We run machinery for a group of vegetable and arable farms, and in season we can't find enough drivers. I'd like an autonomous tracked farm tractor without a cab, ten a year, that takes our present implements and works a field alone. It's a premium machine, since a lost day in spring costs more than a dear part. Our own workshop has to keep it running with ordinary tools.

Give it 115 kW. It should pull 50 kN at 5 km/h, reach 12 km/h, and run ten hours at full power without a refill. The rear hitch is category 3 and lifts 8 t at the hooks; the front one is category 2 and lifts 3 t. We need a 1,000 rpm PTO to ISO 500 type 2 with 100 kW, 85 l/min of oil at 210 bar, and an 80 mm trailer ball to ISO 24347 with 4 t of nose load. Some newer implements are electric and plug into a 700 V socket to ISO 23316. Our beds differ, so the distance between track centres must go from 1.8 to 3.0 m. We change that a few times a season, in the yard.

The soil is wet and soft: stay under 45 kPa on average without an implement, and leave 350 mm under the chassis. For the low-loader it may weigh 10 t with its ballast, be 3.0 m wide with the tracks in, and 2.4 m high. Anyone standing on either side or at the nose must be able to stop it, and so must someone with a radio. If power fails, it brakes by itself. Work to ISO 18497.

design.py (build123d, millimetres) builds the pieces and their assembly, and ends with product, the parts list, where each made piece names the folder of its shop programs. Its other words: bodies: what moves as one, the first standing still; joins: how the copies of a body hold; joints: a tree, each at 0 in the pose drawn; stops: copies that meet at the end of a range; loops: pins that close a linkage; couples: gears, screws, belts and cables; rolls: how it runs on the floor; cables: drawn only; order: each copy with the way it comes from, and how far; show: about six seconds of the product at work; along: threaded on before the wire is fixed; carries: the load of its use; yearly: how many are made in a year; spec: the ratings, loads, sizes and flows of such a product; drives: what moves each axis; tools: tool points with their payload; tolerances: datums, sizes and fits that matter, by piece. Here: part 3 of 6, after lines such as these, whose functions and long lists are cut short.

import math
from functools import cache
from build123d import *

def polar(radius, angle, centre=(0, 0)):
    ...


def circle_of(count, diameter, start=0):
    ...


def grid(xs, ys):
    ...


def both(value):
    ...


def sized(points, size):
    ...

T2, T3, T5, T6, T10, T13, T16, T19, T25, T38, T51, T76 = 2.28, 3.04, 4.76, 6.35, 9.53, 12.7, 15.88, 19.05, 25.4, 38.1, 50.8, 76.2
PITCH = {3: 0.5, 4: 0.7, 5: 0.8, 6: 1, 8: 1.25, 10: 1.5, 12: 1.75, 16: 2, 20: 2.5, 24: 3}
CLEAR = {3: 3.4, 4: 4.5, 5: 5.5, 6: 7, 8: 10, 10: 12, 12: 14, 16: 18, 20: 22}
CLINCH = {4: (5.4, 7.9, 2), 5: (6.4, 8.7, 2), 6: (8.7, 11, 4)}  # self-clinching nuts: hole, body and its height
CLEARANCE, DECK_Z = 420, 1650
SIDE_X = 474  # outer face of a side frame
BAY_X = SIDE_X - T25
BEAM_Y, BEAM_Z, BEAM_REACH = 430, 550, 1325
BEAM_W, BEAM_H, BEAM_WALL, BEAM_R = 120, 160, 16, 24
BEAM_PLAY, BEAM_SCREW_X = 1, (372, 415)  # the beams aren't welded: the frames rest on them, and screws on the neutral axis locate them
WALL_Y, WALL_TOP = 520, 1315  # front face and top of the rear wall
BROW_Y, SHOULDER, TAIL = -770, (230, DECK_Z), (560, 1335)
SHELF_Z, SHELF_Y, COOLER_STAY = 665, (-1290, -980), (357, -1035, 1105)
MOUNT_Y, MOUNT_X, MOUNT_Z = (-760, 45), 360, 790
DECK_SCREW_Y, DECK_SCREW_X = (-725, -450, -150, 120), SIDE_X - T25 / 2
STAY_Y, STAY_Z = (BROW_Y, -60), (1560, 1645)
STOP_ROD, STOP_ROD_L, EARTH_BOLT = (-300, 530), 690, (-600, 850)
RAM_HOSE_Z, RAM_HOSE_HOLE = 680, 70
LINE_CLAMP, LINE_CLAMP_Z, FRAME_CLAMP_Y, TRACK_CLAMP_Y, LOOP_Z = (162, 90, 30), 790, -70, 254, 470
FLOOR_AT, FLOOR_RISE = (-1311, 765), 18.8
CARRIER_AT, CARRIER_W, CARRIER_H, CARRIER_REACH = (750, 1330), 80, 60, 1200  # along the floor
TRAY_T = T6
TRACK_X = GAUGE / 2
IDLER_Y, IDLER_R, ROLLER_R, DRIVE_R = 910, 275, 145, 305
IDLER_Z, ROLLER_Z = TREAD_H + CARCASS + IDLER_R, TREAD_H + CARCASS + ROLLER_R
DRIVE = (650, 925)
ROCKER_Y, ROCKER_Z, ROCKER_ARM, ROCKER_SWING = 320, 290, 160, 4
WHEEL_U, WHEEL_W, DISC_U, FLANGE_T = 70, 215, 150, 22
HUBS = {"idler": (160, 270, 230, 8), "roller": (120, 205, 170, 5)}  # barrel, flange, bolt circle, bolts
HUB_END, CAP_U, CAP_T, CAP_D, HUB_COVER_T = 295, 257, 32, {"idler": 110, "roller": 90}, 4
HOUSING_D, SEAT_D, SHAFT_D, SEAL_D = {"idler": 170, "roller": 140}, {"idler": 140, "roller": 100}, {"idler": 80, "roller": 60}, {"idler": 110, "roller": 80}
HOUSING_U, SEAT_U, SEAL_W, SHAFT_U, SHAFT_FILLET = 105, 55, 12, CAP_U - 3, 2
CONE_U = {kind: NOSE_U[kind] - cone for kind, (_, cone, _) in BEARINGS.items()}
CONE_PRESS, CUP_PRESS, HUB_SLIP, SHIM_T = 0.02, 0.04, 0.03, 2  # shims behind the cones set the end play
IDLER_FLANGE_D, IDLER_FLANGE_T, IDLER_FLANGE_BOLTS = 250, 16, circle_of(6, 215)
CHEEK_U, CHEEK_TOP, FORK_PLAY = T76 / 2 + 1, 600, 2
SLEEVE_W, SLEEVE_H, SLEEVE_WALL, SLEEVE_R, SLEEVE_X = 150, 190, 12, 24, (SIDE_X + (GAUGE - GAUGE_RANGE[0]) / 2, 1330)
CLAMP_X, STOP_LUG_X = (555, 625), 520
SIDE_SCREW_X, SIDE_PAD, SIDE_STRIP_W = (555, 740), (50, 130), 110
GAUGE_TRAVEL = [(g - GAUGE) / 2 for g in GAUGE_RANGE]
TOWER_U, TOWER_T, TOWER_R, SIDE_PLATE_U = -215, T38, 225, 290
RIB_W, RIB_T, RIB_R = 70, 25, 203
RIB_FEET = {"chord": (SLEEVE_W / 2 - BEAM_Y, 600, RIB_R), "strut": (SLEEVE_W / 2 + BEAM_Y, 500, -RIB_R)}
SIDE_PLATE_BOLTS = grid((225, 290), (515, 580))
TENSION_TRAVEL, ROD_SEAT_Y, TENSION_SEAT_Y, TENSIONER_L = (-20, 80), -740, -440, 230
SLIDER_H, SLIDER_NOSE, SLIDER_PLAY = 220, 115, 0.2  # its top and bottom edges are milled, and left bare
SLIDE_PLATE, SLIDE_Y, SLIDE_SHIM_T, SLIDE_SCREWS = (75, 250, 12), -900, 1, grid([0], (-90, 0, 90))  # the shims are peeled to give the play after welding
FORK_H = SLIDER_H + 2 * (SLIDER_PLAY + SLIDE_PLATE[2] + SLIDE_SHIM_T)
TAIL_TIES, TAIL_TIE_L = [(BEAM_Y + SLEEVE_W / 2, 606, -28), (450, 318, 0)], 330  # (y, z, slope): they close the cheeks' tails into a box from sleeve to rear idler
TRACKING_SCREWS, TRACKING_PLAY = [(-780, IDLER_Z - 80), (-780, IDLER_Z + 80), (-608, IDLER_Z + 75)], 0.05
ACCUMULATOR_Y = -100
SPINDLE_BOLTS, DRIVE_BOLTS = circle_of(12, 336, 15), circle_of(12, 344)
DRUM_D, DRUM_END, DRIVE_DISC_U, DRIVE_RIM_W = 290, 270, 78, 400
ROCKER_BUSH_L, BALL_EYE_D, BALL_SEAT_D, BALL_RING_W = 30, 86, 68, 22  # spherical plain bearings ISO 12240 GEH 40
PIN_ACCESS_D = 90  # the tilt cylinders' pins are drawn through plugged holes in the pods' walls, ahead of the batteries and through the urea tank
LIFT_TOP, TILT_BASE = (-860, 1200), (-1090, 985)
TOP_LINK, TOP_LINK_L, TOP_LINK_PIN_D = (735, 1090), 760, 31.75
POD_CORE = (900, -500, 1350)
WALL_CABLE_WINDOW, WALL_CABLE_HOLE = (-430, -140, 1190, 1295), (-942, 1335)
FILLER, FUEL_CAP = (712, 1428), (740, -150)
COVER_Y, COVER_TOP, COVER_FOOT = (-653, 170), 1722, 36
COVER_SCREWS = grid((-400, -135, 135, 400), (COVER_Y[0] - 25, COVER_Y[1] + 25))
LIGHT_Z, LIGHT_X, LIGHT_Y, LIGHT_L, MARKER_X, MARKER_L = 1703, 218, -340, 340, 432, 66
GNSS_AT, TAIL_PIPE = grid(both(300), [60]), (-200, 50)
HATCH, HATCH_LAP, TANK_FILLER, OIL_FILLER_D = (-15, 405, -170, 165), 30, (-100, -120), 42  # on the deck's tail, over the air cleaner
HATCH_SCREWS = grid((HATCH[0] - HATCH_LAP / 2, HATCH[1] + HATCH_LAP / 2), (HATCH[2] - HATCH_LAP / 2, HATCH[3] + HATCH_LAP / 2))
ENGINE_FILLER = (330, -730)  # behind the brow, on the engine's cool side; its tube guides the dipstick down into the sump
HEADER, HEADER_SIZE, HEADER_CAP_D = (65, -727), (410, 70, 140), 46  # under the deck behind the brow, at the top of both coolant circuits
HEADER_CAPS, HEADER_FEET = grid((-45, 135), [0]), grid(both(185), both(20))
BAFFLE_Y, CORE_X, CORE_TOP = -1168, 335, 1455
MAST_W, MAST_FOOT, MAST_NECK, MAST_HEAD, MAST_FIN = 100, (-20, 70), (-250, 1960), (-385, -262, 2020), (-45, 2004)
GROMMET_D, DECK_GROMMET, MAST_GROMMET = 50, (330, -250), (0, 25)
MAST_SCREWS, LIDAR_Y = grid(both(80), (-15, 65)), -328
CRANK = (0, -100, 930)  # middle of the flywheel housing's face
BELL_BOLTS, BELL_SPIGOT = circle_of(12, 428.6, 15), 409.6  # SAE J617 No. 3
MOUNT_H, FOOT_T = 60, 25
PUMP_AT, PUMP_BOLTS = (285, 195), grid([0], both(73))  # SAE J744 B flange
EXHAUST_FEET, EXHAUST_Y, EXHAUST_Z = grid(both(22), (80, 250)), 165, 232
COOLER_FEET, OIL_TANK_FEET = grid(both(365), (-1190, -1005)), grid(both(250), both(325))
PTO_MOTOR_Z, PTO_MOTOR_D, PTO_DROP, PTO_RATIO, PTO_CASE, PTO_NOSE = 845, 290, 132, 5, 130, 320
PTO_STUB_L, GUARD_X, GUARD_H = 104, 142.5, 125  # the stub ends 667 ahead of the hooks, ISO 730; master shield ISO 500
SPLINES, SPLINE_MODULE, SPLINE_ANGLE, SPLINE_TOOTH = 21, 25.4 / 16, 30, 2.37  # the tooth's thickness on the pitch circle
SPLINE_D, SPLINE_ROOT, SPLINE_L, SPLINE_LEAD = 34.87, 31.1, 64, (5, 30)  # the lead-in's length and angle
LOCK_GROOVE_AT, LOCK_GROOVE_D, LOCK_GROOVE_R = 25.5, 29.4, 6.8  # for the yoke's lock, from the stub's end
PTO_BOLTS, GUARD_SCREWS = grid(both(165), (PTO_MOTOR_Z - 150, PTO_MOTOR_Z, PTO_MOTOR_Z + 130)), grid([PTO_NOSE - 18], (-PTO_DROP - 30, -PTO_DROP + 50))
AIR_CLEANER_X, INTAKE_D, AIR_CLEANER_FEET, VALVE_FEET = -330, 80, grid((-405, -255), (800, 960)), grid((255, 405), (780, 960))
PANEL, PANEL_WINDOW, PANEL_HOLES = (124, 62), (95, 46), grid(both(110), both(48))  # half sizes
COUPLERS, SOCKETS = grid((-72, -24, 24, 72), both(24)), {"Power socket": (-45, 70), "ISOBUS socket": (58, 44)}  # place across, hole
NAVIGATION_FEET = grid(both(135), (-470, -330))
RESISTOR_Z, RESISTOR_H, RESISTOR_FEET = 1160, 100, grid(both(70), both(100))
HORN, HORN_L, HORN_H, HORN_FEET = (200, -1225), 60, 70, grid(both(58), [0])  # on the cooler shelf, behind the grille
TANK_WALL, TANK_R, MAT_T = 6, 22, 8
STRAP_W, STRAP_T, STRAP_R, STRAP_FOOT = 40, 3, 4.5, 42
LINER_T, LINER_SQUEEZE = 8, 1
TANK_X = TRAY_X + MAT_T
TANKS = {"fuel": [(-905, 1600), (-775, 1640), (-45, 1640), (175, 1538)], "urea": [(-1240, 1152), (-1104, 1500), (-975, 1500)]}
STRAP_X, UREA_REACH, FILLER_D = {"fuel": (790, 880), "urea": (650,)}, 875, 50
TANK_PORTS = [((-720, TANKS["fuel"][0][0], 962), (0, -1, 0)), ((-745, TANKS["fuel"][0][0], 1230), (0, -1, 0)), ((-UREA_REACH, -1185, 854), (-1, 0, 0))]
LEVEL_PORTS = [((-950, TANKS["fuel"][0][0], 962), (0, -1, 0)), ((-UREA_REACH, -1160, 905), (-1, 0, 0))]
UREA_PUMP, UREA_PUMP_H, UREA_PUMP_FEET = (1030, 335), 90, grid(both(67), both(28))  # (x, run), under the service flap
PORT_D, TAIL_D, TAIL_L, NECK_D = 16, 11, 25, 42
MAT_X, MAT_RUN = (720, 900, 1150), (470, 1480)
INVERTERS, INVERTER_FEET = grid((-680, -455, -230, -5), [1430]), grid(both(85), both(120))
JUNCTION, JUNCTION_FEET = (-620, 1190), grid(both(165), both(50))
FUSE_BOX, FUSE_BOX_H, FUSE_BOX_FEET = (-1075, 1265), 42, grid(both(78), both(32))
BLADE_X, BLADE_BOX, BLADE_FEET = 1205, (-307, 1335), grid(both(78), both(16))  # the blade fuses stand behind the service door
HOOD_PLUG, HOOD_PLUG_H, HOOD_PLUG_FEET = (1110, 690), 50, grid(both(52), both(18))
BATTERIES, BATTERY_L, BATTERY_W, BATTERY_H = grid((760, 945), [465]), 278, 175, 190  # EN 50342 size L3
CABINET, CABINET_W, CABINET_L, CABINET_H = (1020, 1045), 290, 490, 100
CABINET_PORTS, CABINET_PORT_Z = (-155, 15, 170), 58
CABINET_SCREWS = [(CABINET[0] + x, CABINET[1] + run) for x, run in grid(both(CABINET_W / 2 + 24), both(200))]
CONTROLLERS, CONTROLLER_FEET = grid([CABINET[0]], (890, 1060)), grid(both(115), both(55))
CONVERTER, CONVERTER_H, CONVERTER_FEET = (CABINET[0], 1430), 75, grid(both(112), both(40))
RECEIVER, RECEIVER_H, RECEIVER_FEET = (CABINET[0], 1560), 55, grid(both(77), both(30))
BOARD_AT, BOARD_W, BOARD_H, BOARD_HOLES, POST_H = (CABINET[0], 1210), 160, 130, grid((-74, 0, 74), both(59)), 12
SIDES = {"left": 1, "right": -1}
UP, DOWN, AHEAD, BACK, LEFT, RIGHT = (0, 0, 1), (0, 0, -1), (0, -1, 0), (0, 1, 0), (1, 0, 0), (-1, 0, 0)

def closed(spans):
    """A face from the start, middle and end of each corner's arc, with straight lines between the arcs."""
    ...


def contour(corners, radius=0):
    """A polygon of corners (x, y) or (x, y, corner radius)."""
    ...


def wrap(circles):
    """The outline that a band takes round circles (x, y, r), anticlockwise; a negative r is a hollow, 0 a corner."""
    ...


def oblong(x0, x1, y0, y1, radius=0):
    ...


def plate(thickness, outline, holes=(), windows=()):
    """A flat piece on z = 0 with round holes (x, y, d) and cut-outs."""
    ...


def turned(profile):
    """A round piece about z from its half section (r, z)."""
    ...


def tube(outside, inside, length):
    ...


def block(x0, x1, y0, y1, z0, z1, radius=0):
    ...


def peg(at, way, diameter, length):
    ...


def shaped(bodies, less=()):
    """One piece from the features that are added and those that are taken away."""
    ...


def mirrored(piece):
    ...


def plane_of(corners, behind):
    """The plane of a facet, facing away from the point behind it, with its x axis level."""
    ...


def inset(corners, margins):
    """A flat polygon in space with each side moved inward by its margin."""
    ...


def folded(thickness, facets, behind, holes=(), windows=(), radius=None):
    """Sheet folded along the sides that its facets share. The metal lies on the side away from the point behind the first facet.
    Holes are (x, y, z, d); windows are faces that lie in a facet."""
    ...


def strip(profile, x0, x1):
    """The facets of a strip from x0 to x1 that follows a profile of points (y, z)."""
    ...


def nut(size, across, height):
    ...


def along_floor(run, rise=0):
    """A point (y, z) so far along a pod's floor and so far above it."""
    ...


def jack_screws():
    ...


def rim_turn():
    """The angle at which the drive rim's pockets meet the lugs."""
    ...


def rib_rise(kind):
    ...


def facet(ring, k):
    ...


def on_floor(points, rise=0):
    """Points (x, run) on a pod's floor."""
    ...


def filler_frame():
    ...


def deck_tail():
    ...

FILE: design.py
def tail_pipe(rise):
    """A point on the exhaust pipe where it leaves the deck."""
    return deck_tail().from_local_coords((*TAIL_PIPE, rise))


def make_deck():
    """The roof of the engine bay and its louvred tail"""
    facets, tail = strip([(BROW_Y, DECK_Z), SHOULDER, TAIL], *both(SIDE_X)), deck_tail()
    vents = [tail * Pos(-350, y) * wrap([(-75, 0, 5), (75, 0, 5)]) for y in range(-150, 151, 25)]
    fittings = [(*tail.from_local_coords((x, y, 0)), d) for x, y, d in sized(HATCH_SCREWS, CLINCH[6][0]) + [(*TANK_FILLER, OIL_FILLER_D + 0.5)]]
    holes = [(x, y, DECK_Z, size) for points, size in ((grid(both(DECK_SCREW_X), DECK_SCREW_Y), CLEAR[8]), (COVER_SCREWS, CLINCH[6][0]), (NAVIGATION_FEET, CLEAR[6]), ([DECK_GROMMET], GROMMET_D), ([ENGINE_FILLER], OIL_FILLER_D + 0.5)) for x, y in points]
    header = [(HEADER[0] + x, HEADER[1] + y, DECK_Z, d) for x, y, d in sized(HEADER_CAPS, HEADER_CAP_D + 2) + sized(HEADER_FEET, CLEAR[6])]
    return folded(T3, facets, (0, 0, 0), [*holes, *header, *fittings, (*tail_pipe(0), 110)], [*vents, tail * oblong(*HATCH, 20)])


def make_tail_hatch():
    x0, x1, y0, y1 = HATCH
    vents = [Pos(x, y) * wrap([(-85, 0, 5), (85, 0, 5)]) for x in (x0 + 110, x1 - 110) for y in range(-150, 151, 25)]
    return plate(T3, oblong(x0 - HATCH_LAP, x1 + HATCH_LAP, y0 - HATCH_LAP, y1 + HATCH_LAP, 12), sized(HATCH_SCREWS, CLEAR[6]), vents)


def make_wing_screw():
    wings = Solid.extrude(Plane.XZ.offset(-1.25) * contour([(-4, 1), (4, 1), (16, 9, 3), (14, 16, 3), (0, 7), (-14, 16, 3), (-16, 9, 3)]), (0, -2.5, 0))
    return shaped([turned([(0, -12), (3, -12), (3, 0), (6.5, 0), (5.5, 8), (0, 8)]), wings])


def make_oil_filler():
    r = OIL_FILLER_D / 2
    return shaped([turned([(0, -45), (12, -45), (12, -20), (r, -20), (r, 0), (29, 0), (29, 20, 4), (0, 20)]), block(-26, 26, -5, 5, 18, 30, 4)])


def make_header_tank():
    """It hangs from z = 0, with a pressure cap over each chamber; the caps are drawn in one with it"""
    length, width, height = HEADER_SIZE
    caps = [Pos(x, y) * turned([(0, 0), (HEADER_CAP_D / 2, 0), (HEADER_CAP_D / 2, 24, 4), (0, 24)]) for x, y in HEADER_CAPS]
    return shaped([block(*both(length / 2), *both(width / 2), -height, 0, 12), *caps], [peg((x, y, 0), DOWN, 6, 12) for x, y in HEADER_FEET])


def light_holes(middle, length):
    return [(middle + x, CLINCH[4][0]) for x in both(length / 2 - 8)] + [(middle, 10)]

def make_top_cover():
    (front, rear), foot = COVER_Y, DECK_Z + T3
    facets = strip([(front - COVER_FOOT, foot), (front, foot), (front, COVER_TOP), (rear, COVER_TOP), (rear, foot), (rear + COVER_FOOT, foot)], *both(SIDE_X - T2))
    lamps = [(x, front, LIGHT_Z, d) for middle, length in ((LIGHT_X, LIGHT_L), (-LIGHT_X, LIGHT_L), (MARKER_X, MARKER_L)) for x, d in light_holes(middle, length)]
    top = [(x, y, COVER_TOP, d) for x, y, d in sized(MAST_SCREWS, CLEAR[8]) + sized(GNSS_AT, 16.5) + [(*MAST_GROMMET, GROMMET_D)]]
    return folded(T2, facets, (0, front - 20, 0), [*((x, y, foot, CLEAR[6]) for x, y in COVER_SCREWS), *lamps, *top, *((0, y, LIGHT_Z - 3, 12.5) for y in COVER_Y)])


def make_cover_end():
    return plate(T2, contour([(COVER_Y[0], DECK_Z + T3 + 1), (COVER_Y[1], DECK_Z + T3 + 1), (COVER_Y[1], COVER_TOP, 2.5), (COVER_Y[0], COVER_TOP, 2.5)]), [(y, LIGHT_Z, d) for y, d in light_holes(LIGHT_Y, LIGHT_L)])


def make_mast_bridge():
    """Takes the mast's moment to both ends of the top cover"""
    holes = [*sized(MAST_SCREWS, 8), (*MAST_GROMMET, GROMMET_D + 12), *sized(GNSS_AT, 44)]
    return plate(T10, oblong(*both(SIDE_X - T2), MAST_FOOT[0] - 30, MAST_FOOT[1] + 35), holes)


def light(length):
    body = plate(5, oblong(*both(length / 2), -11, 11, 5), sized(grid(both(length / 2 - 8), [0]), CLEAR[4]))
    return shaped([body, block(*both(length / 2 - 15), -10, 10, 4, 11, 5)])


def make_light_bar():
    return light(LIGHT_L)


def make_marker_lamp():
    return light(MARKER_L)


def make_camera():
    return turned([(0, -16), (6, -16), (6, 0), (15, 0), (15, 14), (10, 20), (0, 22)])


def make_gnss_antenna():
    return turned([(0, -20), (8, -20), (8, 0), (85, 0), (88, 22, 4), (70, 48, 20), (0, 52)])


def mast_foot():
    return COVER_TOP + T2 + T6


def make_mast_side():
    (front, rear), foot, (nose, nape, top) = MAST_FOOT, mast_foot(), MAST_HEAD
    outline = contour([(front, foot), (rear, foot), MAST_FIN, (MAST_FIN[0] - 22, MAST_FIN[1], 4), (-125, 1905, 8), (nape + 25, top - 8, 8), (nape, top), (nose, top), (nose, top - 22, 8), MAST_NECK])
    windows = [contour([(-62, 1975), (-104, 1898), (-30, 1890)], 7), contour([(-80, 1868), (28, 1760), (-16, 1868)], 7), contour([(-362, 2008), (-272, 1980), (-272, 2008)], 4)]
    return plate(T5, outline, windows=windows)


def make_mast_web():
    return plate(T5, oblong(*both(MAST_W / 2), 6, math.dist((MAST_FOOT[0], mast_foot()), MAST_NECK)))


def make_mast_fin():
    return plate(T5, oblong(*both(MAST_W / 2), 4, math.dist((MAST_FOOT[1], mast_foot()), MAST_FIN)))


def make_mast_foot():
    return plate(T6, oblong(-100, 100, MAST_FOOT[0] - 20, MAST_FOOT[1] + 20, 10), [*sized(MAST_SCREWS, CLEAR[8]), (*MAST_GROMMET, GROMMET_D + 6)])


def make_mast_head():
    return plate(T6, oblong(*both(MAST_W / 2 + T5), *MAST_HEAD[:2], 6), [(0, LIDAR_Y, CLEAR[6]), (0, LIDAR_Y + 38, 16)])


def make_lidar():
    body = turned([(0, 0), (51.5, 0), (51.5, 18), (50, 19), (50, 57), (51.5, 58), (51.5, 72, 6), (0, 72)])
    return shaped([body], [peg((0, 0, 0), UP, 6, 10)])


def foot_z():
    return MOUNT_Z + MOUNT_H - CRANK[2]


def make_engine():
    """Four cylinders, 4.1 l. The crankshaft points to -y from the flywheel housing."""
    z, y = foot_z(), MOUNT_Y[0] - CRANK[1]
    casing = [block(-150, 150, -740, -110, -130, 270, 20), block(-125, 125, -700, -170, -270, -125, 30), block(-120, 120, -730, -130, 265, 400, 15), block(-95, 95, -715, -150, 395, 480, 35),
              peg((0, 0, 0), AHEAD, 452, 120), block(100, 360, -70, 0, 95, 295, 20), block(-MOUNT_X - 45, MOUNT_X + 45, y - 45, y + 45, z, z + FOOT_T, 20), block(-290, 290, y - 12, y + 12, z + 20, z + 90)]
    fittings = [peg((0, -735, 0), AHEAD, 190, 70), peg((0, -735, 215), AHEAD, 130, 75), peg((205, -790, 220), BACK, 150, 190), peg((-195, -360, -25), BACK, 115, 250), peg((-150, -680, 330), BACK, 75, 520),
                peg((-235, -450, 385), BACK, 165, 70), peg((-235, -385, 385), BACK, 80, 70), peg((-235, -320, 385), BACK, 150, 70), block(115, 195, -690, -190, 300, 370, 20), *(peg((190, y, -10), UP, 95, 190) for y in (-420, -300))]
    return shaped(casing + fittings, [peg((0, 0, 0), AHEAD, BELL_SPIGOT + 0.1, 60), *(peg((x, 0, z), AHEAD, 10, 25) for x, z in BELL_BOLTS), *(peg((x, y, z), UP, CLEAR[16], FOOT_T) for x in both(MOUNT_X)), *(peg((PUMP_AT[0] + x, 0, PUMP_AT[1] + h), AHEAD, 12, 25) for x, h in PUMP_BOLTS)])


def make_generator():
    z, y = foot_z(), MOUNT_Y[1] - CRANK[1]
    body = [peg((0, -6, 0), BACK, BELL_SPIGOT, 8), peg((0, 0, 0), BACK, 452, 18), peg((0, 10, 0), BACK, 384, 280), block(-MOUNT_X - 45, MOUNT_X + 45, y - 45, y + 45, z, z + FOOT_T, 20), block(-40, 40, 62, 268, 150, EXHAUST_Z, 10), block(170, 250, 180, 285, -20, 110, 10)]
    return shaped(body, [*(peg((x, 0, h), BACK, CLEAR[10], 18) for x, h in BELL_BOLTS), *(peg((x, y, z), UP, CLEAR[16], FOOT_T) for x in both(MOUNT_X)), *(peg((x, y, EXHAUST_Z), DOWN, 10, 25) for x, y in EXHAUST_FEET)])


def make_engine_mount():
    return shaped([turned([(0, -22), (8, -22), (8, 0), (55, 0), (55, 6), (48, 8), (48, MOUNT_H - 8), (55, MOUNT_H - 6), (55, MOUNT_H), (0, MOUNT_H)])], [peg((0, 0, MOUNT_H), DOWN, 16, 25)])


def make_hydraulic_pump():
    flange = plate(16, wrap([(0, -73, 20), (0, 0, 62), (0, 73, 20), (-1, 0, 61.5)]), sized(PUMP_BOLTS, CLEAR[12]))
    return shaped([flange, block(-55, 55, -55, 55, 10, 210, 25), block(-85, -50, -28, 28, 110, 200, 6)])


def make_exhaust_unit():
    """Particulate filter and urea catalyst in one can, on a saddle."""
    can = Plane((-340, EXHAUST_Y, EXHAUST_Z + 190), z_dir=LEFT) * turned([(0, 0), (125, 0, 30), (125, 680, 30), (0, 680)])
    bands = [peg((x, EXHAUST_Y, EXHAUST_Z + 190), LEFT, 262, 24) for x in (-180, 156)]
    saddle = [Pos(0, 0, EXHAUST_Z) * plate(8, oblong(-40, 40, 62, 268, 10), sized(EXHAUST_FEET, CLEAR[10])), block(-30, 30, 115, 215, EXHAUST_Z + 4, EXHAUST_Z + 90)]
    return shaped([can, *bands, *saddle])


def make_cooler_pack():
    """Radiator, charge-air, electronics and oil coolers with their fan."""
    base, middle = SHELF_Z + T13, 1085
    body = [block(*both(CORE_X), -1160, -1040, base, CORE_TOP), *(block(x - 22, x + 22, -1165, -1035, base + 45, 1460, 10) for x in both(357)), *(block(x - 40, x + 30 * (1 if x > 0 else 1.33), -1210, -985, base, base + 8) for x in both(365)), peg((0, -1045, middle), BACK, 630, 85)]
    blades = [Plane((0, -1002, middle), z_dir=BACK) * Rot(0, 0, 360 * k / 9) * Rot(22, 0, 0) * block(60, 285, -55, 55, -2, 2) for k in range(9)]
    frame = shaped(body, [peg((0, -1038, middle), BACK, 610, 90), *(peg((x, y, base), UP, CLEAR[12], 8) for x, y in COOLER_FEET), *(peg((x, *COOLER_STAY[1:]), AHEAD, 12, 20) for x in both(COOLER_STAY[0]))])
    return shaped([frame, peg((0, -1045, middle), BACK, 190, 90), *blades])


def make_oil_tank():
    body = [plate(8, oblong(-285, 285, -345, 345, 20), sized(OIL_TANK_FEET, CLEAR[10])), block(-285, 285, -300, 300, 4, 185, 30), peg((200, 230, 180), UP, 110, 70), peg((-200, 230, 180), UP, 70, 50)]
    return shaped(body)


def make_air_cleaner():
    holes = [peg((x - AIR_CLEANER_X, 0, z), AHEAD, 10, 12) for x, z in AIR_CLEANER_FEET]
    return shaped([Pos(0, -125, 700) * turned([(0, 0), (100, 0, 25), (100, 330), (106, 330), (106, 355), (100, 355), (100, 440, 25), (INTAKE_D / 2, 440), (INTAKE_D / 2, 480), (0, 480)]), block(-92, 92, -12, 0, 780, 980), block(-35, 35, -40, -4, 790, 970)], holes)


def make_valve_block():
    x = sum(p[0] for p in VALVE_FEET) / 4
    levels = [755 + 34.5 * k for k in range(8)]
    slices = [block(x - 55, x + 55, -125, -6, z, z + 32.5, 6) for z in levels]
    coils = [*(peg((x, -120, z + 16), AHEAD, 30, 70) for z in levels), peg((x - 50, -60, levels[0] + 16), RIGHT, 30, 55)]
    return shaped([block(x - 95, x + 95, -12, 0, 750, 1035), *slices, *coils], [peg((a, 0, z), AHEAD, 10, 12) for a, z in VALVE_FEET])


def make_pto_motor():
    r = PTO_MOTOR_D / 2
    return turned([(0, -320), (r, -320, 15), (r, 0), (20.1, 0), (20.1, -30), (86, -30), (86, -275), (20.1, -275), (20.1, -305), (0, -305)])


def make_pto_rotor():
    return turned([(0, -303), (20, -303), (20, -270), (85, -270), (85, -35), (20, -35), (20, 25), (21.8, 25), (21.8, 85), (0, 85)])


def make_pto_gearbox():
    bolts = [(x, z - PTO_MOTOR_Z) for x, z in PTO_BOLTS]
    body = [plate(20, oblong(-190, 190, -PTO_DROP - 125, 170, 45), sized(bolts, CLEAR[16])), block(-125, 125, -PTO_DROP - 125, 110, 10, PTO_CASE, 40),
            peg((0, -PTO_DROP, PTO_CASE - 5), UP, 120, PTO_NOSE - PTO_CASE), block(*both(GUARD_X), -PTO_DROP - 65, -PTO_DROP + GUARD_H - 5, PTO_NOSE - 36, PTO_NOSE, 12)]
    rooms = [peg((0, 0, 0), UP, 48, 90), peg((0, -PTO_DROP, 22), UP, 226, 66), peg((0, -PTO_DROP, 8), UP, 50.2, PTO_NOSE)]
    return shaped(body, rooms + [peg((s * GUARD_X, y, z), (-s, 0, 0), 8, 16) for s in (1, -1) for z, y in GUARD_SCREWS])


def spline_gap():
    """The gap between two involute teeth of the PTO's stub."""
    pitch_d, pressure = SPLINES * SPLINE_MODULE, math.radians(SPLINE_ANGLE)
    involute = lambda angle: math.tan(angle) - angle
    half_tooth = lambda d: math.degrees(SPLINE_TOOTH / pitch_d + involute(pressure) - involute(math.acos(pitch_d * math.cos(pressure) / d)))
    first, second = ([Vector(*polar(d / 2, s * (180 / SPLINES - half_tooth(d)))) for d in (SPLINE_ROOT, pitch_d, SPLINE_D + 1)] for s in (-1, 1))
    return closed([first, second[::-1], (second[0], Vector(SPLINE_ROOT / 2, 0), first[0])])


def make_pto_stub():
    """The gearbox's case-hardened output shaft; its end is ISO 500 type 2. The teeth end without the hob's run-out"""
    end, r, (lead, slope) = PTO_NOSE + PTO_STUB_L, SPLINE_D / 2, SPLINE_LEAD
    tip = r - lead * math.tan(math.radians(slope))
    shaft = turned([(0, 9), (25, 9), (25, 25), (110, 25), (110, 85), (25, 85), (25, PTO_NOSE + 12), (r, PTO_NOSE + 16), (r, end - lead), (tip, end), (0, end)])
    gap = Pos(0, 0, end - SPLINE_L) * plate(SPLINE_L, spline_gap())
    groove = Pos(0, 0, end - LOCK_GROOVE_AT) * Solid.make_torus(LOCK_GROOVE_D / 2 + LOCK_GROOVE_R, LOCK_GROOVE_R)
    return shaped([shaft], [groove, *(Rot(0, 0, 360 * k / SPLINES) * gap for k in range(SPLINES))])


def make_pto_guard():
    low, high, root, end = -PTO_DROP - 55, -PTO_DROP + GUARD_H, PTO_NOSE - 36, PTO_NOSE + 130
    facets = [[(x, y, z) for z, x, y in corners] for corners in strip([(-GUARD_X, low), (-GUARD_X, high), (GUARD_X, high), (GUARD_X, low)], root, end)]
    return folded(T3, facets, (0, -PTO_DROP, 0), [(x, y, z, CLEAR[8]) for x in both(GUARD_X) for z, y in GUARD_SCREWS])


def panel(holes):
    return plate(T6, oblong(*both(PANEL[0]), *both(PANEL[1]), 12), sized(PANEL_HOLES, CLEAR[8]) + holes)


def make_coupler_panel():
    return panel(sized(COUPLERS, 20.5))


def make_socket_panel():
    return panel([(at, 0, d + 1) for at, d in SOCKETS.values()] + [(at + x, 0, 6) for at, d in SOCKETS.values() for x in both(d / 2 + 12)])


def make_hydraulic_coupler():
    return turned([(0, -32), (10, -32), (10, 0), (19, 0), (19, 52), (16, 55), (10.3, 55), (10.3, 30), (0, 30)])


def socket(name):
    d = SOCKETS[name][1]
    return shaped([plate(6, oblong(*both(d / 2 + 21), *both(d / 2 + 8), 8), sized(grid(both(d / 2 + 12), [0]), CLEAR[6])), peg((0, 0, -50), UP, d, 100), peg((0, 0, 45), UP, d + 8, 10)])


def make_power_socket():
    return socket("Power socket")


def make_isobus_socket():
    return socket("ISOBUS socket")


def cased(width, length, height, feet, size, flange=10):
    """A sealed unit: a case on a base with screw holes."""
    x, y = (max(p[k] for p in feet) + 12 for k in (0, 1))
    return shaped([plate(flange, oblong(*both(max(x, width / 2)), *both(max(y, length / 2)), 8), sized(feet, CLEAR[size])), block(*both(width / 2), *both(length / 2), flange - 1, height, 10)])


def make_inverter():
    return shaped([cased(210, 212, 120, INVERTER_FEET, 6), *(peg((x, y, 115), UP, 30, 25) for x, y in [(0, 0), *grid((-50, 0, 50), both(60))])])


def make_junction_box():
    return cased(300, 150, 130, JUNCTION_FEET, 6)


def make_fuse_box():
    return cased(130, 100, FUSE_BOX_H, FUSE_BOX_FEET, 6)


def make_blade_fuse_box():
    return cased(130, 56, FUSE_BOX_H, BLADE_FEET, 6)


def make_fuse_bracket():
    (y, z), floor = BLADE_BOX, lambda at: (at, FLOOR_AT[1] + (at - FLOOR_AT[0]) * math.tan(math.radians(FLOOR_RISE)) + TRAY_T / math.cos(math.radians(FLOOR_RISE)))
    return plate(T6, contour([floor(y - 95), floor(y + 95), (y + 95, z + 35, 10), (y - 95, z + 35, 10)]), [(y + dy, z + dz, 6) for dy, dz in BLADE_FEET])


def make_hood_plug():
    return cased(80, 50, HOOD_PLUG_H, HOOD_PLUG_FEET, 6)


def make_urea_pump():
    return cased(110, 80, UREA_PUMP_H, UREA_PUMP_FEET, 6)


def make_brake_resistor():
    return cased(120, 170, RESISTOR_H, RESISTOR_FEET, 8)


def make_horn():
    return cased(90, HORN_L, HORN_H, HORN_FEET, 8)


def make_converter():
    return cased(200, 120, CONVERTER_H, CONVERTER_FEET, 6)


def make_radio_receiver():
    return cased(130, 90, RECEIVER_H, RECEIVER_FEET, 6)


def make_controller():
    return shaped([cased(200, 140, 42, CONTROLLER_FEET, 6), block(-95, -55, -45, 45, 38, 62, 4)])


def make_navigation_unit():
    return cased(240, 180, 48, [(x, y + 400) for x, y in NAVIGATION_FEET], 6)


def make_battery():
    """The thicker post, at +y, is plus."""
    return shaped([block(*both(BATTERY_W / 2), *both(BATTERY_L / 2), 0, BATTERY_H, 8), *(peg((-55, y, BATTERY_H - 1), UP, d, 19) for y, d in zip(both(100), (17.9, 19.5)))], [block(*both(STRAP_W / 2 + 0.2), -200, 200, BATTERY_H - 6, 300), *(Pos(0, y, BATTERY_H - 6) * Rot(45, 0, 0) * block(*both(STRAP_W / 2 + 0.2), -2, 2, -2, 2) for y in both(BATTERY_L / 2))])


def make_battery_mat():
    return plate(MAT_T, oblong(-80, 80, *both(BATTERY_L / 2 - 5), 8))


def make_battery_strap():
    end = BATTERY_L / 2
    profile = [(-end - STRAP_FOOT, 0), (-end, 0), (-end, MAT_T + BATTERY_H - 6), (end, MAT_T + BATTERY_H - 6), (end, 0), (end + STRAP_FOOT, 0)]
    return folded(T2, strip(profile, *both(STRAP_W / 2)), (0, 0, -100), [(0, y, 0, CLEAR[6]) for y in both(end + 27)])


def make_cabinet_hood():
    half = CABINET_W / 2
    profile = [(-half - 36, 0), (-half, 0), (-half, CABINET_H), (half, CABINET_H), (half, 0), (half + 36, 0)]
    facets = [[(x, y, z) for y, x, z in corners] for corners in strip(profile, *both(CABINET_L / 2))]
    return folded(T2, facets, (0, 0, -100), [*((x - CABINET[0], run - CABINET[1], 0, CLEAR[6]) for x, run in CABINET_SCREWS), *((-half, y, CABINET_PORT_Z, GROMMET_D) for y in CABINET_PORTS)])


def make_cabinet_end():
    return plate(T2, contour([(-CABINET_W / 2, 1), (CABINET_W / 2, 1), (CABINET_W / 2, CABINET_H, 2.5), (-CABINET_W / 2, CABINET_H, 2.5)]))


def grommet(hole, wall):
    r, lip = hole / 2, -wall - 0.2
    return turned([(r - 2.5, lip - 2.5), (r, lip - 2.5), (r + 1, lip), (r + 0.4, lip), (r + 0.4, 0), (r + 3, 0), (r + 3, 2), (r - 2.5, 2, 1)])


def make_grommet():
    return grommet(GROMMET_D, TRAY_T)


def make_wall_grommet():
    return grommet(RAM_HOSE_HOLE, T19)


def make_blanking_plug():
    return shaped([grommet(PIN_ACCESS_D, TRAY_T), tube(PIN_ACCESS_D, 0, 2)])


def make_edge_trim():
    front, rear, low, high = WALL_CABLE_WINDOW
    ring = lambda grow: oblong(front - grow, rear + grow, low - grow, high + grow, 30 + grow)
    layers = [Pos(0, 0, z) * plate(height, ring(grow), windows=[ring(-3)]) for z, height, grow in ((-1.5, 1.5, 1.5), (0, TRAY_T, 0.4), (TRAY_T, 1.5, 1.5))]
    return shaped(layers)


def make_stop_relay_board():
    return plate(1.6, oblong(*both(BOARD_W / 2), *both(BOARD_H / 2)), sized(BOARD_HOLES, 4.3))


def make_board_post():
    return shaped([nut(4, 7, POST_H), peg((0, 0, 3), DOWN, 4, 7)])


def tank_section(kind):
    """Corners (y, z) from the floor at the front, over the top, to the floor at the rear."""
    lift = TRAY_T + MAT_T * (kind == "fuel")
    floor = lambda y, rise: (y, FLOOR_AT[1] + (y - FLOOR_AT[0]) * math.tan(math.radians(FLOOR_RISE)) + rise / math.cos(math.radians(FLOOR_RISE)))
    top = TANKS[kind]
    return [floor(top[0][0], lift), *top, floor(top[-1][0], lift)], [floor(top[0][0], TRAY_T), *top, floor(top[-1][0], TRAY_T)]


def pin_tunnel(wall):
    """Through the urea tank, in line with the tilt cylinder's pin. It widens from the mould's parting toward both faces."""
    r, near, far, lip = PIN_ACCESS_D / 2 + wall, TANK_X + wall, UREA_REACH - wall, 12 - wall
    profile = [(0, near - 5), (r + 25, near - 5), (r + 25, near), (r + 0.6, near, lip), (r, TANK_X + TANK_R), (r + 6, far, lip), (r + 25, far), (r + 25, far + 5), (0, far + 5)]
    return Plane((0, *TILT_BASE), z_dir=LEFT) * turned(profile)


def tank_body(kind, wall=0):
    """A tank's outside, or its inside at the depth of its wall. The fuel tank follows the hood's facets."""
    hood = (("band", 2, 9), ("skirt", 2, TRAY_T + MAT_T), ("skirt", 3, 9), ("shoulder", 1, 9), ("band", 3, 9), ("shoulder", 2, 9))
    limits = [facet(ring, k).offset(-gap) for ring, k, gap in hood] if kind == "fuel" else [Plane.YZ.offset(UREA_REACH)]
    section = inset([(TANK_X + TANK_R, y, z) for y, z in tank_section(kind)[0]], [TANK_R] * (len(TANKS[kind]) + 2))
    core = Solid.extrude(Face(Wire.make_polygon(section)), (800, 0, 0))
    for plane in limits:
        core = core.split(plane.offset(-TANK_R), Keep.BOTTOM)
    body = offset(core, TANK_R - wall, kind=Kind.ARC)
    return mirrored(shaped([body], [pin_tunnel(wall)]) if kind == "urea" else body)


def tank_mouth(kind):
    """Where a filler enters its tank, and the way out."""
    if kind == "fuel":
        return (-FUEL_CAP[0], FUEL_CAP[1], TANKS[kind][1][1]), UP
    frame = filler_frame()
    at = frame.offset(-plane_of(strip(TANKS[kind][:2], TANK_X, UREA_REACH)[0], POD_CORE).to_local_coords(frame.origin).Z).origin
    return (-at.X, at.Y, at.Z), tuple(frame.z_dir)


def tank(kind, ports):
    holes = [Plane(at, z_dir=way) * peg((0, 0, 2), DOWN, d, 12) for (at, way), d in ((tank_mouth(kind), FILLER_D), *((port, PORT_D) for port in ports))]
    return shaped([tank_body(kind)], [tank_body(kind, TANK_WALL), *holes])


def make_fuel_tank():
    return tank("fuel", TANK_PORTS[:2] + LEVEL_PORTS[:1])


def make_urea_tank():
    return tank("urea", TANK_PORTS[2:] + LEVEL_PORTS[1:])


def tank_bush(hole, spigot):
    """Drawn free: the spigot squeezes its wall by a sixth."""
    give = (hole - spigot) / 20
    inner, outer = spigot / 2 - give, hole / 2 + give
    return turned([(inner, -9), (hole / 2, -9), (outer + 0.8, -TANK_WALL - 0.5), (outer, -TANK_WALL - 0.5), (outer, 0), (outer + 4, 0), (outer + 4, 3), (inner, 3)])


def make_port_bush():
    return tank_bush(PORT_D, TAIL_D)


def make_filler_bush():
    return tank_bush(FILLER_D, NECK_D)


def make_hose_tail():
    r = TAIL_D / 2
    return turned([(3, -14), (r - 1, -14), (r + 0.6, -9.5), (r, -9.5), (r, 3), (r + 4, 3), (r + 4, 6), (4, 6), (4, TAIL_L - 5), (4.6, TAIL_L - 5), (3.6, TAIL_L), (3, TAIL_L)])


def make_level_sensor():
    r = TAIL_D / 2
    return turned([(0, -14), (r - 1, -14), (r + 0.6, -9.5), (r, -9.5), (r, 3), (r + 4, 3), (r + 4, TAIL_L - 5), (4, TAIL_L - 5), (4, TAIL_L), (0, TAIL_L)])


def round_tank(kind, gap):
    """Corners (y, z) of a line over a tank from floor to floor, so far off it."""
    corners = [(0, *corner) for corner in tank_section(kind)[1]]
    return [(p.Y, p.Z) for p in inset(corners, [-gap] * (len(corners) - 1) + [0])]


def liner(kind):
    first, *bends, last = round_tank(kind, LINER_T - LINER_SQUEEZE)
    section = contour([first, *sized(bends, STRAP_R + 1), last, *round_tank(kind, -LINER_SQUEEZE)[::-1]])
    return Solid.extrude(Plane.YZ.offset(-STRAP_W / 2) * section, (STRAP_W, 0, 0))


def make_fuel_liner():
    return liner("fuel")


def make_urea_liner():
    return liner("urea")


def strap_profile(kind):
    profile = round_tank(kind, LINER_T - LINER_SQUEEZE)
    return [polar(-STRAP_FOOT, FLOOR_RISE, profile[0]), *profile, polar(STRAP_FOOT, FLOOR_RISE, profile[-1])]


def strap_screws(kind):
    ends = strap_profile(kind)[0], strap_profile(kind)[-1]
    runs = [Vector(*end).sub(Vector(*FLOOR_AT)).dot(Vector(*polar(1, FLOOR_RISE))) + way * 14 for end, way in zip(ends, (1, -1))]
    return grid(STRAP_X[kind], runs)


def strap(kind):
    return folded(STRAP_T, strip(strap_profile(kind), *both(STRAP_W / 2)), (0, 0, 0), sized(on_floor([(0, run) for _, run in strap_screws(kind)[:2]], TRAY_T), CLEAR[6]), radius=STRAP_R)


def make_fuel_strap():
    return strap("fuel")


def make_urea_strap():
    return strap("urea")


def make_tank_mat():
    return plate(MAT_T, oblong(-35, 35, *MAT_RUN, 5))


def make_tank_pad():
    return plate(MAT_T, oblong(-60, 60, -12, 12, 4))


def make_tank_stop():
    return plate(T6, contour([(-40, 0), (40, 0), (40, 60, 15), (-40, 60, 15)]))


def filler(neck):
    r = NECK_D / 2
    body = turned([(0, 12), (r - 3, 12), (r - 3, -neck), (r - 1, -neck), (r + 0.8, 5 - neck), (r, 5 - neck), (r, 0), (34, 0), (34, 20, 5), (0, 20)])
    return shaped([body, block(-31, 31, -7, 7, 18, 36, 4)])


def make_fuel_cap():
    return filler(39)


def make_urea_cap():
    return filler(60)


S355, S235, DC01, C45, ALLOY = "structural steel S355", "mild steel S235", "steel DC01", "steel C45", "alloy steel 42CrMo4"
SLATE, WHITE, TAUPE, GREY, DARK, BLACK, GREEN, ZINC = "#4b5863 paint", "#e9e7e3 paint", "#94887c paint", "#7c7c7c paint", "#48484c paint", "#232527 paint", "#1fb830 paint", "zinc steel"
PIECES, PLACES, JOINS, ORDER = {}, {}, [], []
JOINTS, STOPS, LOOPS, COUPLES, DRIVES, CABLES = [], [], [], [], [], []
HERE = [Location()]


def flipped(places):
    return [place * Rot(180, 0, 0) for place in places]


def on(body, places):
    return [(body, place) for place in places]


def listed(name, entry, places):
    PIECES[name] = entry
    PLACES[name] = [p if isinstance(p, tuple) else ("chassis", p) for p in places]


def made(name, material, finish, places, **words):
    listed(name, {"folder": name.lower().replace(" ", "_"), "material": material, "finish": finish, **words}, places)


def bought(name, what, kilograms, finish, places, **words):
    listed(name, {"bought": what, "grams": round(1000 * kilograms), "finish": finish, **words}, places)


def standard(name, what, places):
    listed(name, {"bought": what}, places)

def thread(size, start, end, male=False, pitch=None):
    return {"male": male, "d": size, "pitch": pitch or PITCH[size], "from": list(start), "to": list(end)}


def facing(at, way, across=None):
    return Plane(origin=at, x_dir=across, z_dir=way).location


def outward(s, x, y=0, z=0):
    """For a round piece whose axis points away from the centre line on side s."""
    return facing((s * x, y, z), (s, 0, 0), BACK)


def sideways(s, x, thickness, y=0, z=0, turn=0):
    """For a plate drawn in (y, z) whose inner face lies x from the centre line on side s."""
    return facing((x if s > 0 else -x - thickness, y, z), LEFT, BACK) * Rot(0, 0, turn)


def pair(x, thickness, y=0, z=0, turn=0):
    return [sideways(s, x, thickness, y, z, turn) for s in (1, -1)]


def crosswise(y):
    """For a plate drawn in (x, z) whose rear face lies at y."""
    return facing((0, y, 0), AHEAD, LEFT)


def spots(places, points, z=0):
    return [(p[0], p[1] * Pos(x, y, z)) if isinstance(p, tuple) else p * Pos(x, y, z) for p in places for x, y in points]


def each(name, body=None):
    """The names of a piece's copies, or of those on one body."""
    return [f"{name}-{k + 1}" for k, (carrier, _) in enumerate(PLACES[name]) if body in (None, carrier)]


def share(name, k, of=2):
    """The k-th of equal shares of a piece's copies: with two, 0 is the left side and 1 the right."""
    count = len(PLACES[name]) // of
    return each(name)[k * count:(k + 1) * count]


def join(how, first, *others):
    """Joins the copies of the first piece with those of the others, share by share."""
    for other in others:
        a, b = (each(p) if isinstance(p, str) else p for p in (first, other))
        count = max(len(a), len(b))
        JOINS.extend([a[k * len(a) // count], b[k * len(b) // count], how] for k in range(count))


def put(way, *lots, travel=400):
    """One step for each lot: a piece's name, a group's name or a list of copies."""
    lots = [lot if isinstance(lot, list) else [lot] if lot.startswith("@") else each(lot) for lot in lots]
    return [{"put": lot, "from": [round(v, 5) for v in Vector(way).normalized()], "travel": travel} for lot in lots]


def put_sides(*names, way=LEFT, travel=400):
    """The left copies from the left and the right ones from the right."""
    return [step for k, s in enumerate((1, -1)) for step in put((s * way[0], *way[1:]), *(share(n, k) for n in names), travel=travel)]


def axially(copies, sign=1, travel=100):
    """Each copy comes in along its own axis; those with one direction share a step."""
    lots = {}
    for copy in each(copies) if isinstance(copies, str) else copies:
        name, number = copy.rsplit("-", 1)
        lots.setdefault(tuple(round(sign * v, 5) + 0 for v in Plane(PLACES[name][int(number) - 1][1]).z_dir), []).append(copy)
    return [step for way, lot in lots.items() for step in put(way, lot, travel=travel)]


def group(name, steps):
    return [{"group": name, "steps": steps}]


def hinge(name, carrier, at, axis=LEFT, **words):
    JOINTS.append({"name": name, "type": "hinge", "on": carrier, "moves": name, "at": list(at), "axis": list(axis), **words})


def slide(name, carrier, at, axis, **words):
    JOINTS.append({"name": name, "type": "slide", "on": carrier, "moves": name, "at": list(at), "axis": list(axis), **words})


def placed(name, piece):
    return [place * piece for _, place in PLACES[name]]


# Chassis
made("Side frame", S355, SLATE, pair(BAY_X, T25), threads=[thread(20, (*STOP_ROD, 0), (*STOP_ROD, T25))])
made("Gauge beam", ALLOY, SLATE, [outward(1, -BEAM_REACH, -BEAM_Y, BEAM_Z)])
made("Rear gauge beam", ALLOY, SLATE, [outward(1, -BEAM_REACH, BEAM_Y, BEAM_Z)])  # quenched and tempered bar
BLOCK_Y = BEAM_Y - BEAM_W / 2 - T25
made("Beam block", S355, SLATE, [Pos(0, y + T25 * (turn == 0), 0) * Rot(90, 0, 0) * Rot(0, turn, 0) for turn in (0, 180) for y in (-BLOCK_Y - T25, BLOCK_Y)])
standard("Beam screw, thread lock", "ISO4762 M16x45", [facing((s * x, way * BLOCK_Y, BEAM_Z), (0, -way, 0)) for s in (1, -1) for way in (-1, 1) for x in BEAM_SCREW_X])  # class 10.9
made("Belly plate", S355, SLATE, [Pos(0, 0, CLEARANCE + 10)])
made("Jack pad", S355, SLATE, [Pos(0, y, CLEARANCE + 10 + T13) * Rot(0, 0, turn) for turn in (0, 180) for y in both(BEAM_Y)])
standard("Jack screw", "ISO4026 M20x50", [facing((x, y, BEAM_Z - BEAM_H / 2 - 50), DOWN) for x, y in jack_screws()])
standard("Jack nut", "ISO4035 M20", [facing((x, y, CLEARANCE + 10), DOWN) for x, y in jack_screws()])
made("Rear wall", S355, SLATE, [crosswise(WALL_Y + T19)])
made("Wall rib", S355, SLATE, [Pos(0, WALL_Y + T19, TOP_LINK[1] - T38 / 2)])
made("Cooler shelf", S355, SLATE, [Pos(0, 0, SHELF_Z)])
made("Cooler stay", S355, SLATE, [Pos(0, COOLER_STAY[1] + T13 * (turn == 0), 0) * Rot(90, 0, 0) * Rot(0, turn, 0) for turn in (0, 180)])
made("Engine bracket", S355, SLATE, [Pos(0, y, MOUNT_Z - T25) * Rot(0, 0, turn) for turn in (0, 180) for y in MOUNT_Y])
made("Pod carrier", S355, SLATE, [facing((s * BAY_X, *along_floor(run, -CARRIER_H / 2)), (s, 0, 0), (0, *polar(s, FLOOR_RISE))) for s in (1, -1) for run in CARRIER_AT])
made("Pod stay", S355, SLATE, [Pos(0, y + T19 * (turn == 0), 0) * Rot(90, 0, 0) * Rot(0, turn, 0) for turn in (0, 180) for y in STAY_Y])
join("weld", "Side frame", "Belly plate", "Rear wall", "Cooler shelf", "Cooler stay", "Engine bracket", "Pod carrier", "Pod stay", "Beam block", "Wall rib", "Jack pad")
join("weld", "Belly plate", "Jack pad")
join("weld", "Rear wall", "Wall rib")


# Track units
def per_track(part, places):
    """places(s) on the named part of each track unit."""
    return [(f"{side} {part}", place) for side, s in SIDES.items() for place in places(s)]


def axles_of(side):
    """Each axle of a track unit: its body, the body that carries it, y and z."""
    idlers = [(f"{side} front idler", f"{side} tensioner", -IDLER_Y, IDLER_Z), (f"{side} rear idler", f"{side} gauge", IDLER_Y, IDLER_Z)]
    rollers = [(f"{side} roller {2 * i + j + 1}", f"{side} {end} rocker", y + arm, ROLLER_Z) for i, (end, y) in enumerate(ROCKERS) for j, arm in enumerate(both(ROCKER_ARM))]
    return idlers + rollers


def axle_ends(kind="", u=0, turning=True):
    """Both ends of every axle of that kind, the +x end first."""
    return [(body if turning else carrier, Pos(s * TRACK_X, 0, 0) * outward(end, u, y, z)) for side, s in SIDES.items() for body, carrier, y, z in axles_of(side) if kind in body for end in (1, -1)]


def on_drive(part, u=0):
    return per_track(part, lambda s: [outward(s, TRACK_X + u, *DRIVE)])


ROCKERS = list(zip(("front", "rear"), both(ROCKER_Y)))
ROCKER_PLACES = [(side, s, f"{side} {end} rocker", y) for side, s in SIDES.items() for end, y in ROCKERS]
made("Sleeve", S355, SLATE, per_track("gauge", lambda s: [facing((s * SLEEVE_X[0], y, BEAM_Z), (s, 0, 0), (0, s, 0)) for y in both(BEAM_Y)]))
made("Clamp pad", S355, SLATE, per_track("gauge", lambda s: [Pos(0, y, BEAM_Z + SLEEVE_H / 2) * Rot(0, 0, 90 - 90 * s) for y in both(BEAM_Y)]))
bought("Wear strip", "bronze flat bar 70 x 3, cut to the sleeve", 1.5, "bronze", PLACES["Sleeve"], material="phosphor bronze")
standard("Clamp screw", "ISO4017 M20x50", per_track("gauge", lambda s: [Pos(s * x, y, BEAM_Z + BEAM_H / 2 + 50) for y in both(BEAM_Y) for x in CLAMP_X]))
standard("Clamp nut", "ISO4035 M20", spots(PLACES["Clamp screw"], [(0, 0)], (SLEEVE_H - BEAM_H) / 2 + T19 - 50))
bought("Side strip", "bronze flat bar 110 x 3, cut to the sleeve and ground to suit", 2.4, "bronze", per_track("gauge", lambda s: [facing((s * sum(SLEEVE_X) / 2, way * (BEAM_Y - BEAM_W / 2), BEAM_Z), (0, -way, 0), LEFT) for way in (-1, 1)]), material="phosphor bronze")
made("Side pad", S355, SLATE, per_track("gauge", lambda s: [facing((s * x, way * (BEAM_Y + SLEEVE_W / 2), BEAM_Z), (0, way, 0), LEFT) for way in (-1, 1) for x in SIDE_SCREW_X]))
standard("Side screw", "ISO4017 M20x50", spots(PLACES["Side pad"], [(0, 0)], 50 - (SLEEVE_W - BEAM_W) / 2))
standard("Side nut", "ISO4035 M20", spots(PLACES["Side pad"], [(0, 0)], T19))
made("Stop lug", S355, SLATE, per_track("gauge", lambda s: [sideways(s, STOP_LUG_X, T19)]))
standard("Stop rod", f"ROD M20x{STOP_ROD_L}", [outward(s, BAY_X + STOP_ROD_L, *STOP_ROD) for s in (1, -1)])
standard("Stop rod nut", "ISO4035 M20", [outward(s, SIDE_X, *STOP_ROD) for s in (1, -1)])  # it jams the rod in the side frame
standard("Stop nut, thread lock", "ISO4032 M20", [outward(s, STOP_LUG_X + T19 + GAUGE_TRAVEL[1], *STOP_ROD) for s in (1, -1)])
made("Frame cheek", S355, SLATE, per_track("gauge", lambda s: [sideways(s, TRACK_X + u, T19) for u in (CHEEK_U, -CHEEK_U - T19)]))
made("Frame top", S355, SLATE, per_track("gauge", lambda s: [Pos(s * TRACK_X, 0, CHEEK_TOP - 10 - T16)]))
made("Upper fork tie", S355, SLATE, per_track("gauge", lambda s: [Pos(s * TRACK_X, 0, IDLER_Z + FORK_H / 2)]))
made("Lower fork tie", S355, SLATE, per_track("gauge", lambda s: [Pos(s * TRACK_X, 0, IDLER_Z - FORK_H / 2 - T19)]))
made("Tail tie", S355, SLATE, per_track("gauge", lambda s: [Pos(s * TRACK_X, y, z) * Rot(slope, 0, 0) for y, z, slope in TAIL_TIES]))
SLIDES = per_track("gauge", lambda s: [facing((s * TRACK_X, SLIDE_Y, IDLER_Z + way * (SLIDER_H / 2 + SLIDER_PLAY)), (0, 0, way), LEFT) for way in (1, -1)])
bought("Slide plate", "self-lubricating slide plate 75 x 250 x 12, bronze with graphite plugs, tapped M10", 1.7, "bronze", SLIDES, material="phosphor bronze", threads=[thread(10, (x, y, SLIDE_PLATE[2]), (x, y, 0)) for x, y in SLIDE_SCREWS])
bought("Slide shim", "laminated steel shim 75 x 250 x 1, peeled to suit", 0.15, "steel", spots(SLIDES, [(0, 0)], SLIDE_PLATE[2]))
standard("Slide screw, thread lock", "ISO4762 M10x30", spots(SLIDES, SLIDE_SCREWS, SLIDE_PLATE[2] + SLIDE_SHIM_T + T19))
TRACKING = per_track("gauge", lambda s: [Pos(s * TRACK_X, 0, 0) * outward(end, CHEEK_U + T19, *at) for end in (1, -1) for at in TRACKING_SCREWS])
bought("Tracking screw", "set screw M20 x 30 with an aluminium bronze pad", 0.06, ZINC, spots(TRACKING, [(0, 0)], T76 / 2 + TRACKING_PLAY + 30 - CHEEK_U - T19), threads=[thread(20, (0, 0, 0), (0, 0, -26), True)])
standard("Tracking nut", "ISO4035 M20", TRACKING)
made("Tension seat", S355, SLATE, per_track("gauge", lambda s: [Pos(s * TRACK_X, 0, 0) * crosswise(TENSION_SEAT_Y + T25)]))
made("Drive tower", S355, SLATE, per_track("gauge", lambda s: [sideways(s, TRACK_X + TOWER_U - TOWER_T, TOWER_T)]))
for kind, (y, z, _) in RIB_FEET.items():
    made(f"Tower {kind}", S355, SLATE, per_track("gauge", lambda s: [facing((s * (TRACK_X + TOWER_U - TOWER_T - RIB_W / 2), y, z), (0, *polar(1, rib_rise(kind))), LEFT)]))
made("Plate bracket", S355, SLATE, per_track("gauge", lambda s: [Pos(s * (TRACK_X + SIDE_PLATE_U - T19 / 2), 0, 0) * Rot(0, 0, turn) * sideways(1, -T19 / 2, T19) for turn in (180, 0)]))
made("Side plate", S355, SLATE, per_track("gauge", lambda s: [sideways(s, TRACK_X + SIDE_PLATE_U, T13)]))
standard("Side plate bolt, thread lock", "ISO4017 M16x35", per_track("gauge", lambda s: [outward(s, TRACK_X + SIDE_PLATE_U + T13, way * y, z) for way in (1, -1) for y, z in SIDE_PLATE_BOLTS]))
made("Rocker", S355, SLATE, [(body, sideways(s, TRACK_X - T76 / 2, T76, y, ROCKER_Z)) for _, s, body, y in ROCKER_PLACES])
# Grease enters between a rocker's two bushes, and drives the dirt out at their ends
bought("Rocker bush", "bronze bush ISO 4379 40 x 50 x 30", 0.2, "bronze", [(body, Pos(s * TRACK_X, 0, 0) * outward(end, T76 / 2 - ROCKER_BUSH_L, y, ROCKER_Z)) for _, s, body, y in ROCKER_PLACES for end in (1, -1)], material="phosphor bronze")
made("Slider", S355, SLATE, per_track("tensioner", lambda s: [sideways(s, TRACK_X - T76 / 2, T76, -IDLER_Y, IDLER_Z)]))
made("Slider tail", S355, SLATE, PLACES["Slider"])
TENSIONER = "track tension cylinder 63/40 x 100, 400 bar, with ball ends, check valve and 380 bar recoil valve"
bought("Tension foot", TENSIONER, 0.5, "steel", per_track("gauge", lambda s: [facing((s * TRACK_X, TENSION_SEAT_Y, IDLER_Z), AHEAD, LEFT)]), threads=[thread(20, (0, 0, 0), (0, 0, 35))])
bought("Tension barrel", TENSIONER, 5, BLACK, PLACES["Tension foot"])
bought("Tension rod", TENSIONER, 2.5, "chrome", [(f"{side} tensioner", place) for side, (_, place) in zip(SIDES, PLACES["Tension foot"])])
bought("Tension socket", TENSIONER, 0.5, "steel", PLACES["Tension rod"], threads=[thread(20, (0, 0, TENSION_SEAT_Y - ROD_SEAT_Y), (0, 0, TENSION_SEAT_Y - ROD_SEAT_Y + 32), True)])
standard("Tension screw, thread lock", "ISO4762 M20x55", per_track("gauge", lambda s: [facing((s * TRACK_X, TENSION_SEAT_Y + T25, IDLER_Z), BACK)]))
bought("Accumulator", "nitrogen diaphragm accumulator 2 l, 210 bar", 5.5, BLACK, per_track("gauge", lambda s: [Pos(s * TRACK_X, ACCUMULATOR_Y, CHEEK_TOP - 10)]), threads=[thread(20, (0, 0, 0), (0, 0, -15), True)])

made("Axle housing", S355, SLATE, axle_ends("roller", turning=False)[::2])
made("Front idler housing", S355, SLATE, axle_ends("front idler", turning=False)[::2])
made("Rear idler housing", S355, SLATE, per_track("gauge", lambda s: [outward(s, TRACK_X, IDLER_Y, IDLER_Z)]))
standard("Housing screw, thread lock", "ISO4762 M16x35", spots(PLACES["Rear idler housing"], IDLER_FLANGE_BOLTS, CHEEK_U + T19 + IDLER_FLANGE_T))
made("Housing ring", S355, SLATE, per_track("gauge", lambda s: [facing((s * (TRACK_X - CHEEK_U - T19), IDLER_Y, IDLER_Z), (-s, 0, 0), BACK)]))
standard("Ring screw, thread lock", "ISO4762 M16x35", spots(PLACES["Housing ring"], IDLER_FLANGE_BOLTS, IDLER_FLANGE_T))
CARTRIDGES = {"roller": ("Axle shaft", "Bearing shim", "Bearing cup", "Bearing cone", "Axle seal", "Roller hub", "Axle cap"), "idler": ("Idler shaft", "Idler shim", "Idler cup", "Idler cone", "Idler seal", "Idler hub", "Idler cap")}
for kind, size, kilograms in (("roller", "33112, 60 x 100 x 30", (0.27, 0.63, 0.09)), ("idler", "32216, 80 x 140 x 35.25", (0.47, 1.65, 0.13))):
    axle, shim, cup, cone, seal, wheel_hub, end_cap = CARTRIDGES[kind]
    made(axle, ALLOY, "blackened steel", axle_ends(kind)[::2])  # from quenched and tempered bar
    bought(shim, f"shim ring DIN 988 {SHAFT_D[kind] + 5} x {SHAFT_D[kind] + 25} x {SHIM_T}, chosen to suit", 0.04, "steel", axle_ends(kind, CONE_U[kind] - SHIM_T))
    bought(cup, f"tapered roller bearing {size}", kilograms[0], "steel", axle_ends(kind, turning=False))
    bought(cone, f"tapered roller bearing {size}", kilograms[1], "steel", axle_ends(kind))  # packed with grease for life
    bought(seal, f"cassette shaft seal {SEAL_D[kind]} x {SEAT_D[kind]} x {SEAL_W} NBR", 0.1, "black rubber", axle_ends(kind, turning=False), material="rubber NBR")
    made(wheel_hub, C45, GREY, axle_ends(kind))
    made(end_cap, C45, ZINC, axle_ends(kind, CAP_U))
    bought(f"{kind.title()} hub cover", f"press-in end cover {CAP_D[kind] + 4} x {HUB_COVER_T}, steel in an NBR jacket", kilograms[2], ZINC, axle_ends(kind, HUB_END - 1 - HUB_COVER_T), material="rubber NBR")
    join("press", wheel_hub, f"{kind.title()} hub cover")
    join("press", axle, cone)
standard("Axle screw, thread lock", "ISO4762 M20x50", axle_ends(u=CAP_U + CAP_T - 20))
for kind in HUBS:
    made(f"{kind.title()} rim", S355, BLACK, axle_ends(kind, WHEEL_U))
    made(f"{kind.title()} disc", S355, BLACK, axle_ends(kind, DISC_U))
    made(f"{kind.title()} tyre", "rubber NR", "black rubber", axle_ends(kind, WHEEL_U))
    standard(f"{kind.title()} bolt, thread lock", "ISO4017 M16x35", spots(axle_ends(kind, DISC_U + T13), circle_of(HUBS[kind][3], HUBS[kind][2])))
    join("weld", f"{kind.title()} rim", f"{kind.title()} disc")
    join("overmould", f"{kind.title()} tyre", f"{kind.title()} rim")

WHEEL_DRIVE = "wheel drive: liquid-cooled PM motor 700 V 55 kW 230 N m with resolver, spring-applied brake 300 N m, planetary gearbox 45:1"
bought("Drive spindle", WHEEL_DRIVE, 70, SLATE, on_drive("gauge"), threads=[thread(16, (x, y, TOWER_U), (x, y, TOWER_U + 28)) for x, y in SPINDLE_BOLTS])
bought("Track motor", WHEEL_DRIVE, 52, SLATE, on_drive("gauge"))
bought("Track brake", WHEEL_DRIVE, 14, "steel", on_drive("gauge", -120))
bought("Track rotor", WHEEL_DRIVE, 30, "steel", on_drive("rotor"))
bought("Drive drum", WHEEL_DRIVE, 95, GREY, on_drive("track"), threads=[thread(16, (x, y, DRIVE_DISC_U), (x, y, DRIVE_DISC_U - 28)) for x, y in DRIVE_BOLTS])
standard("Spindle bolt", "ISO4762 M16x60", spots([(body, place * Rot(180, 0, 0)) for body, place in on_drive("gauge", TOWER_U - TOWER_T)], SPINDLE_BOLTS))
made("Drive disc", S355, GREEN, on_drive("track", DRIVE_DISC_U))
made("Drive ring", S355, GREEN, on_drive("track", -DRIVE_DISC_U - T19))
made("Drive rim", S355, GREEN, per_track("track", lambda s: [sideways(1, s * TRACK_X - DRIVE_RIM_W / 2, 0, *DRIVE, rim_turn())]))
made("Drive sprocket", S355, GREEN, spots(PLACES["Drive rim"], [(0, 0)], (DRIVE_RIM_W - T76) / 2))
standard("Drive wheel bolt, thread lock", "ISO4017 M16x45", spots(on_drive("track", DRIVE_DISC_U + T19), DRIVE_BOLTS))  # class 10.9
bought("Belt", "rubber track belt 610 wide, 39 drive lugs at 152.7, steel cord", 300, "#2e2723 rubber", per_track("gauge", lambda s: [Pos(s * TRACK_X, 0, 0)]), material="rubber NR")
CLAMP_L, _, CLAMP_H = LINE_CLAMP
FRAME_CLAMPS = [facing((s * SIDE_X, FRAME_CLAMP_Y, LINE_CLAMP_Z + CLAMP_H * (s > 0)), (0, 0, -s), BACK) for s in (1, -1)]
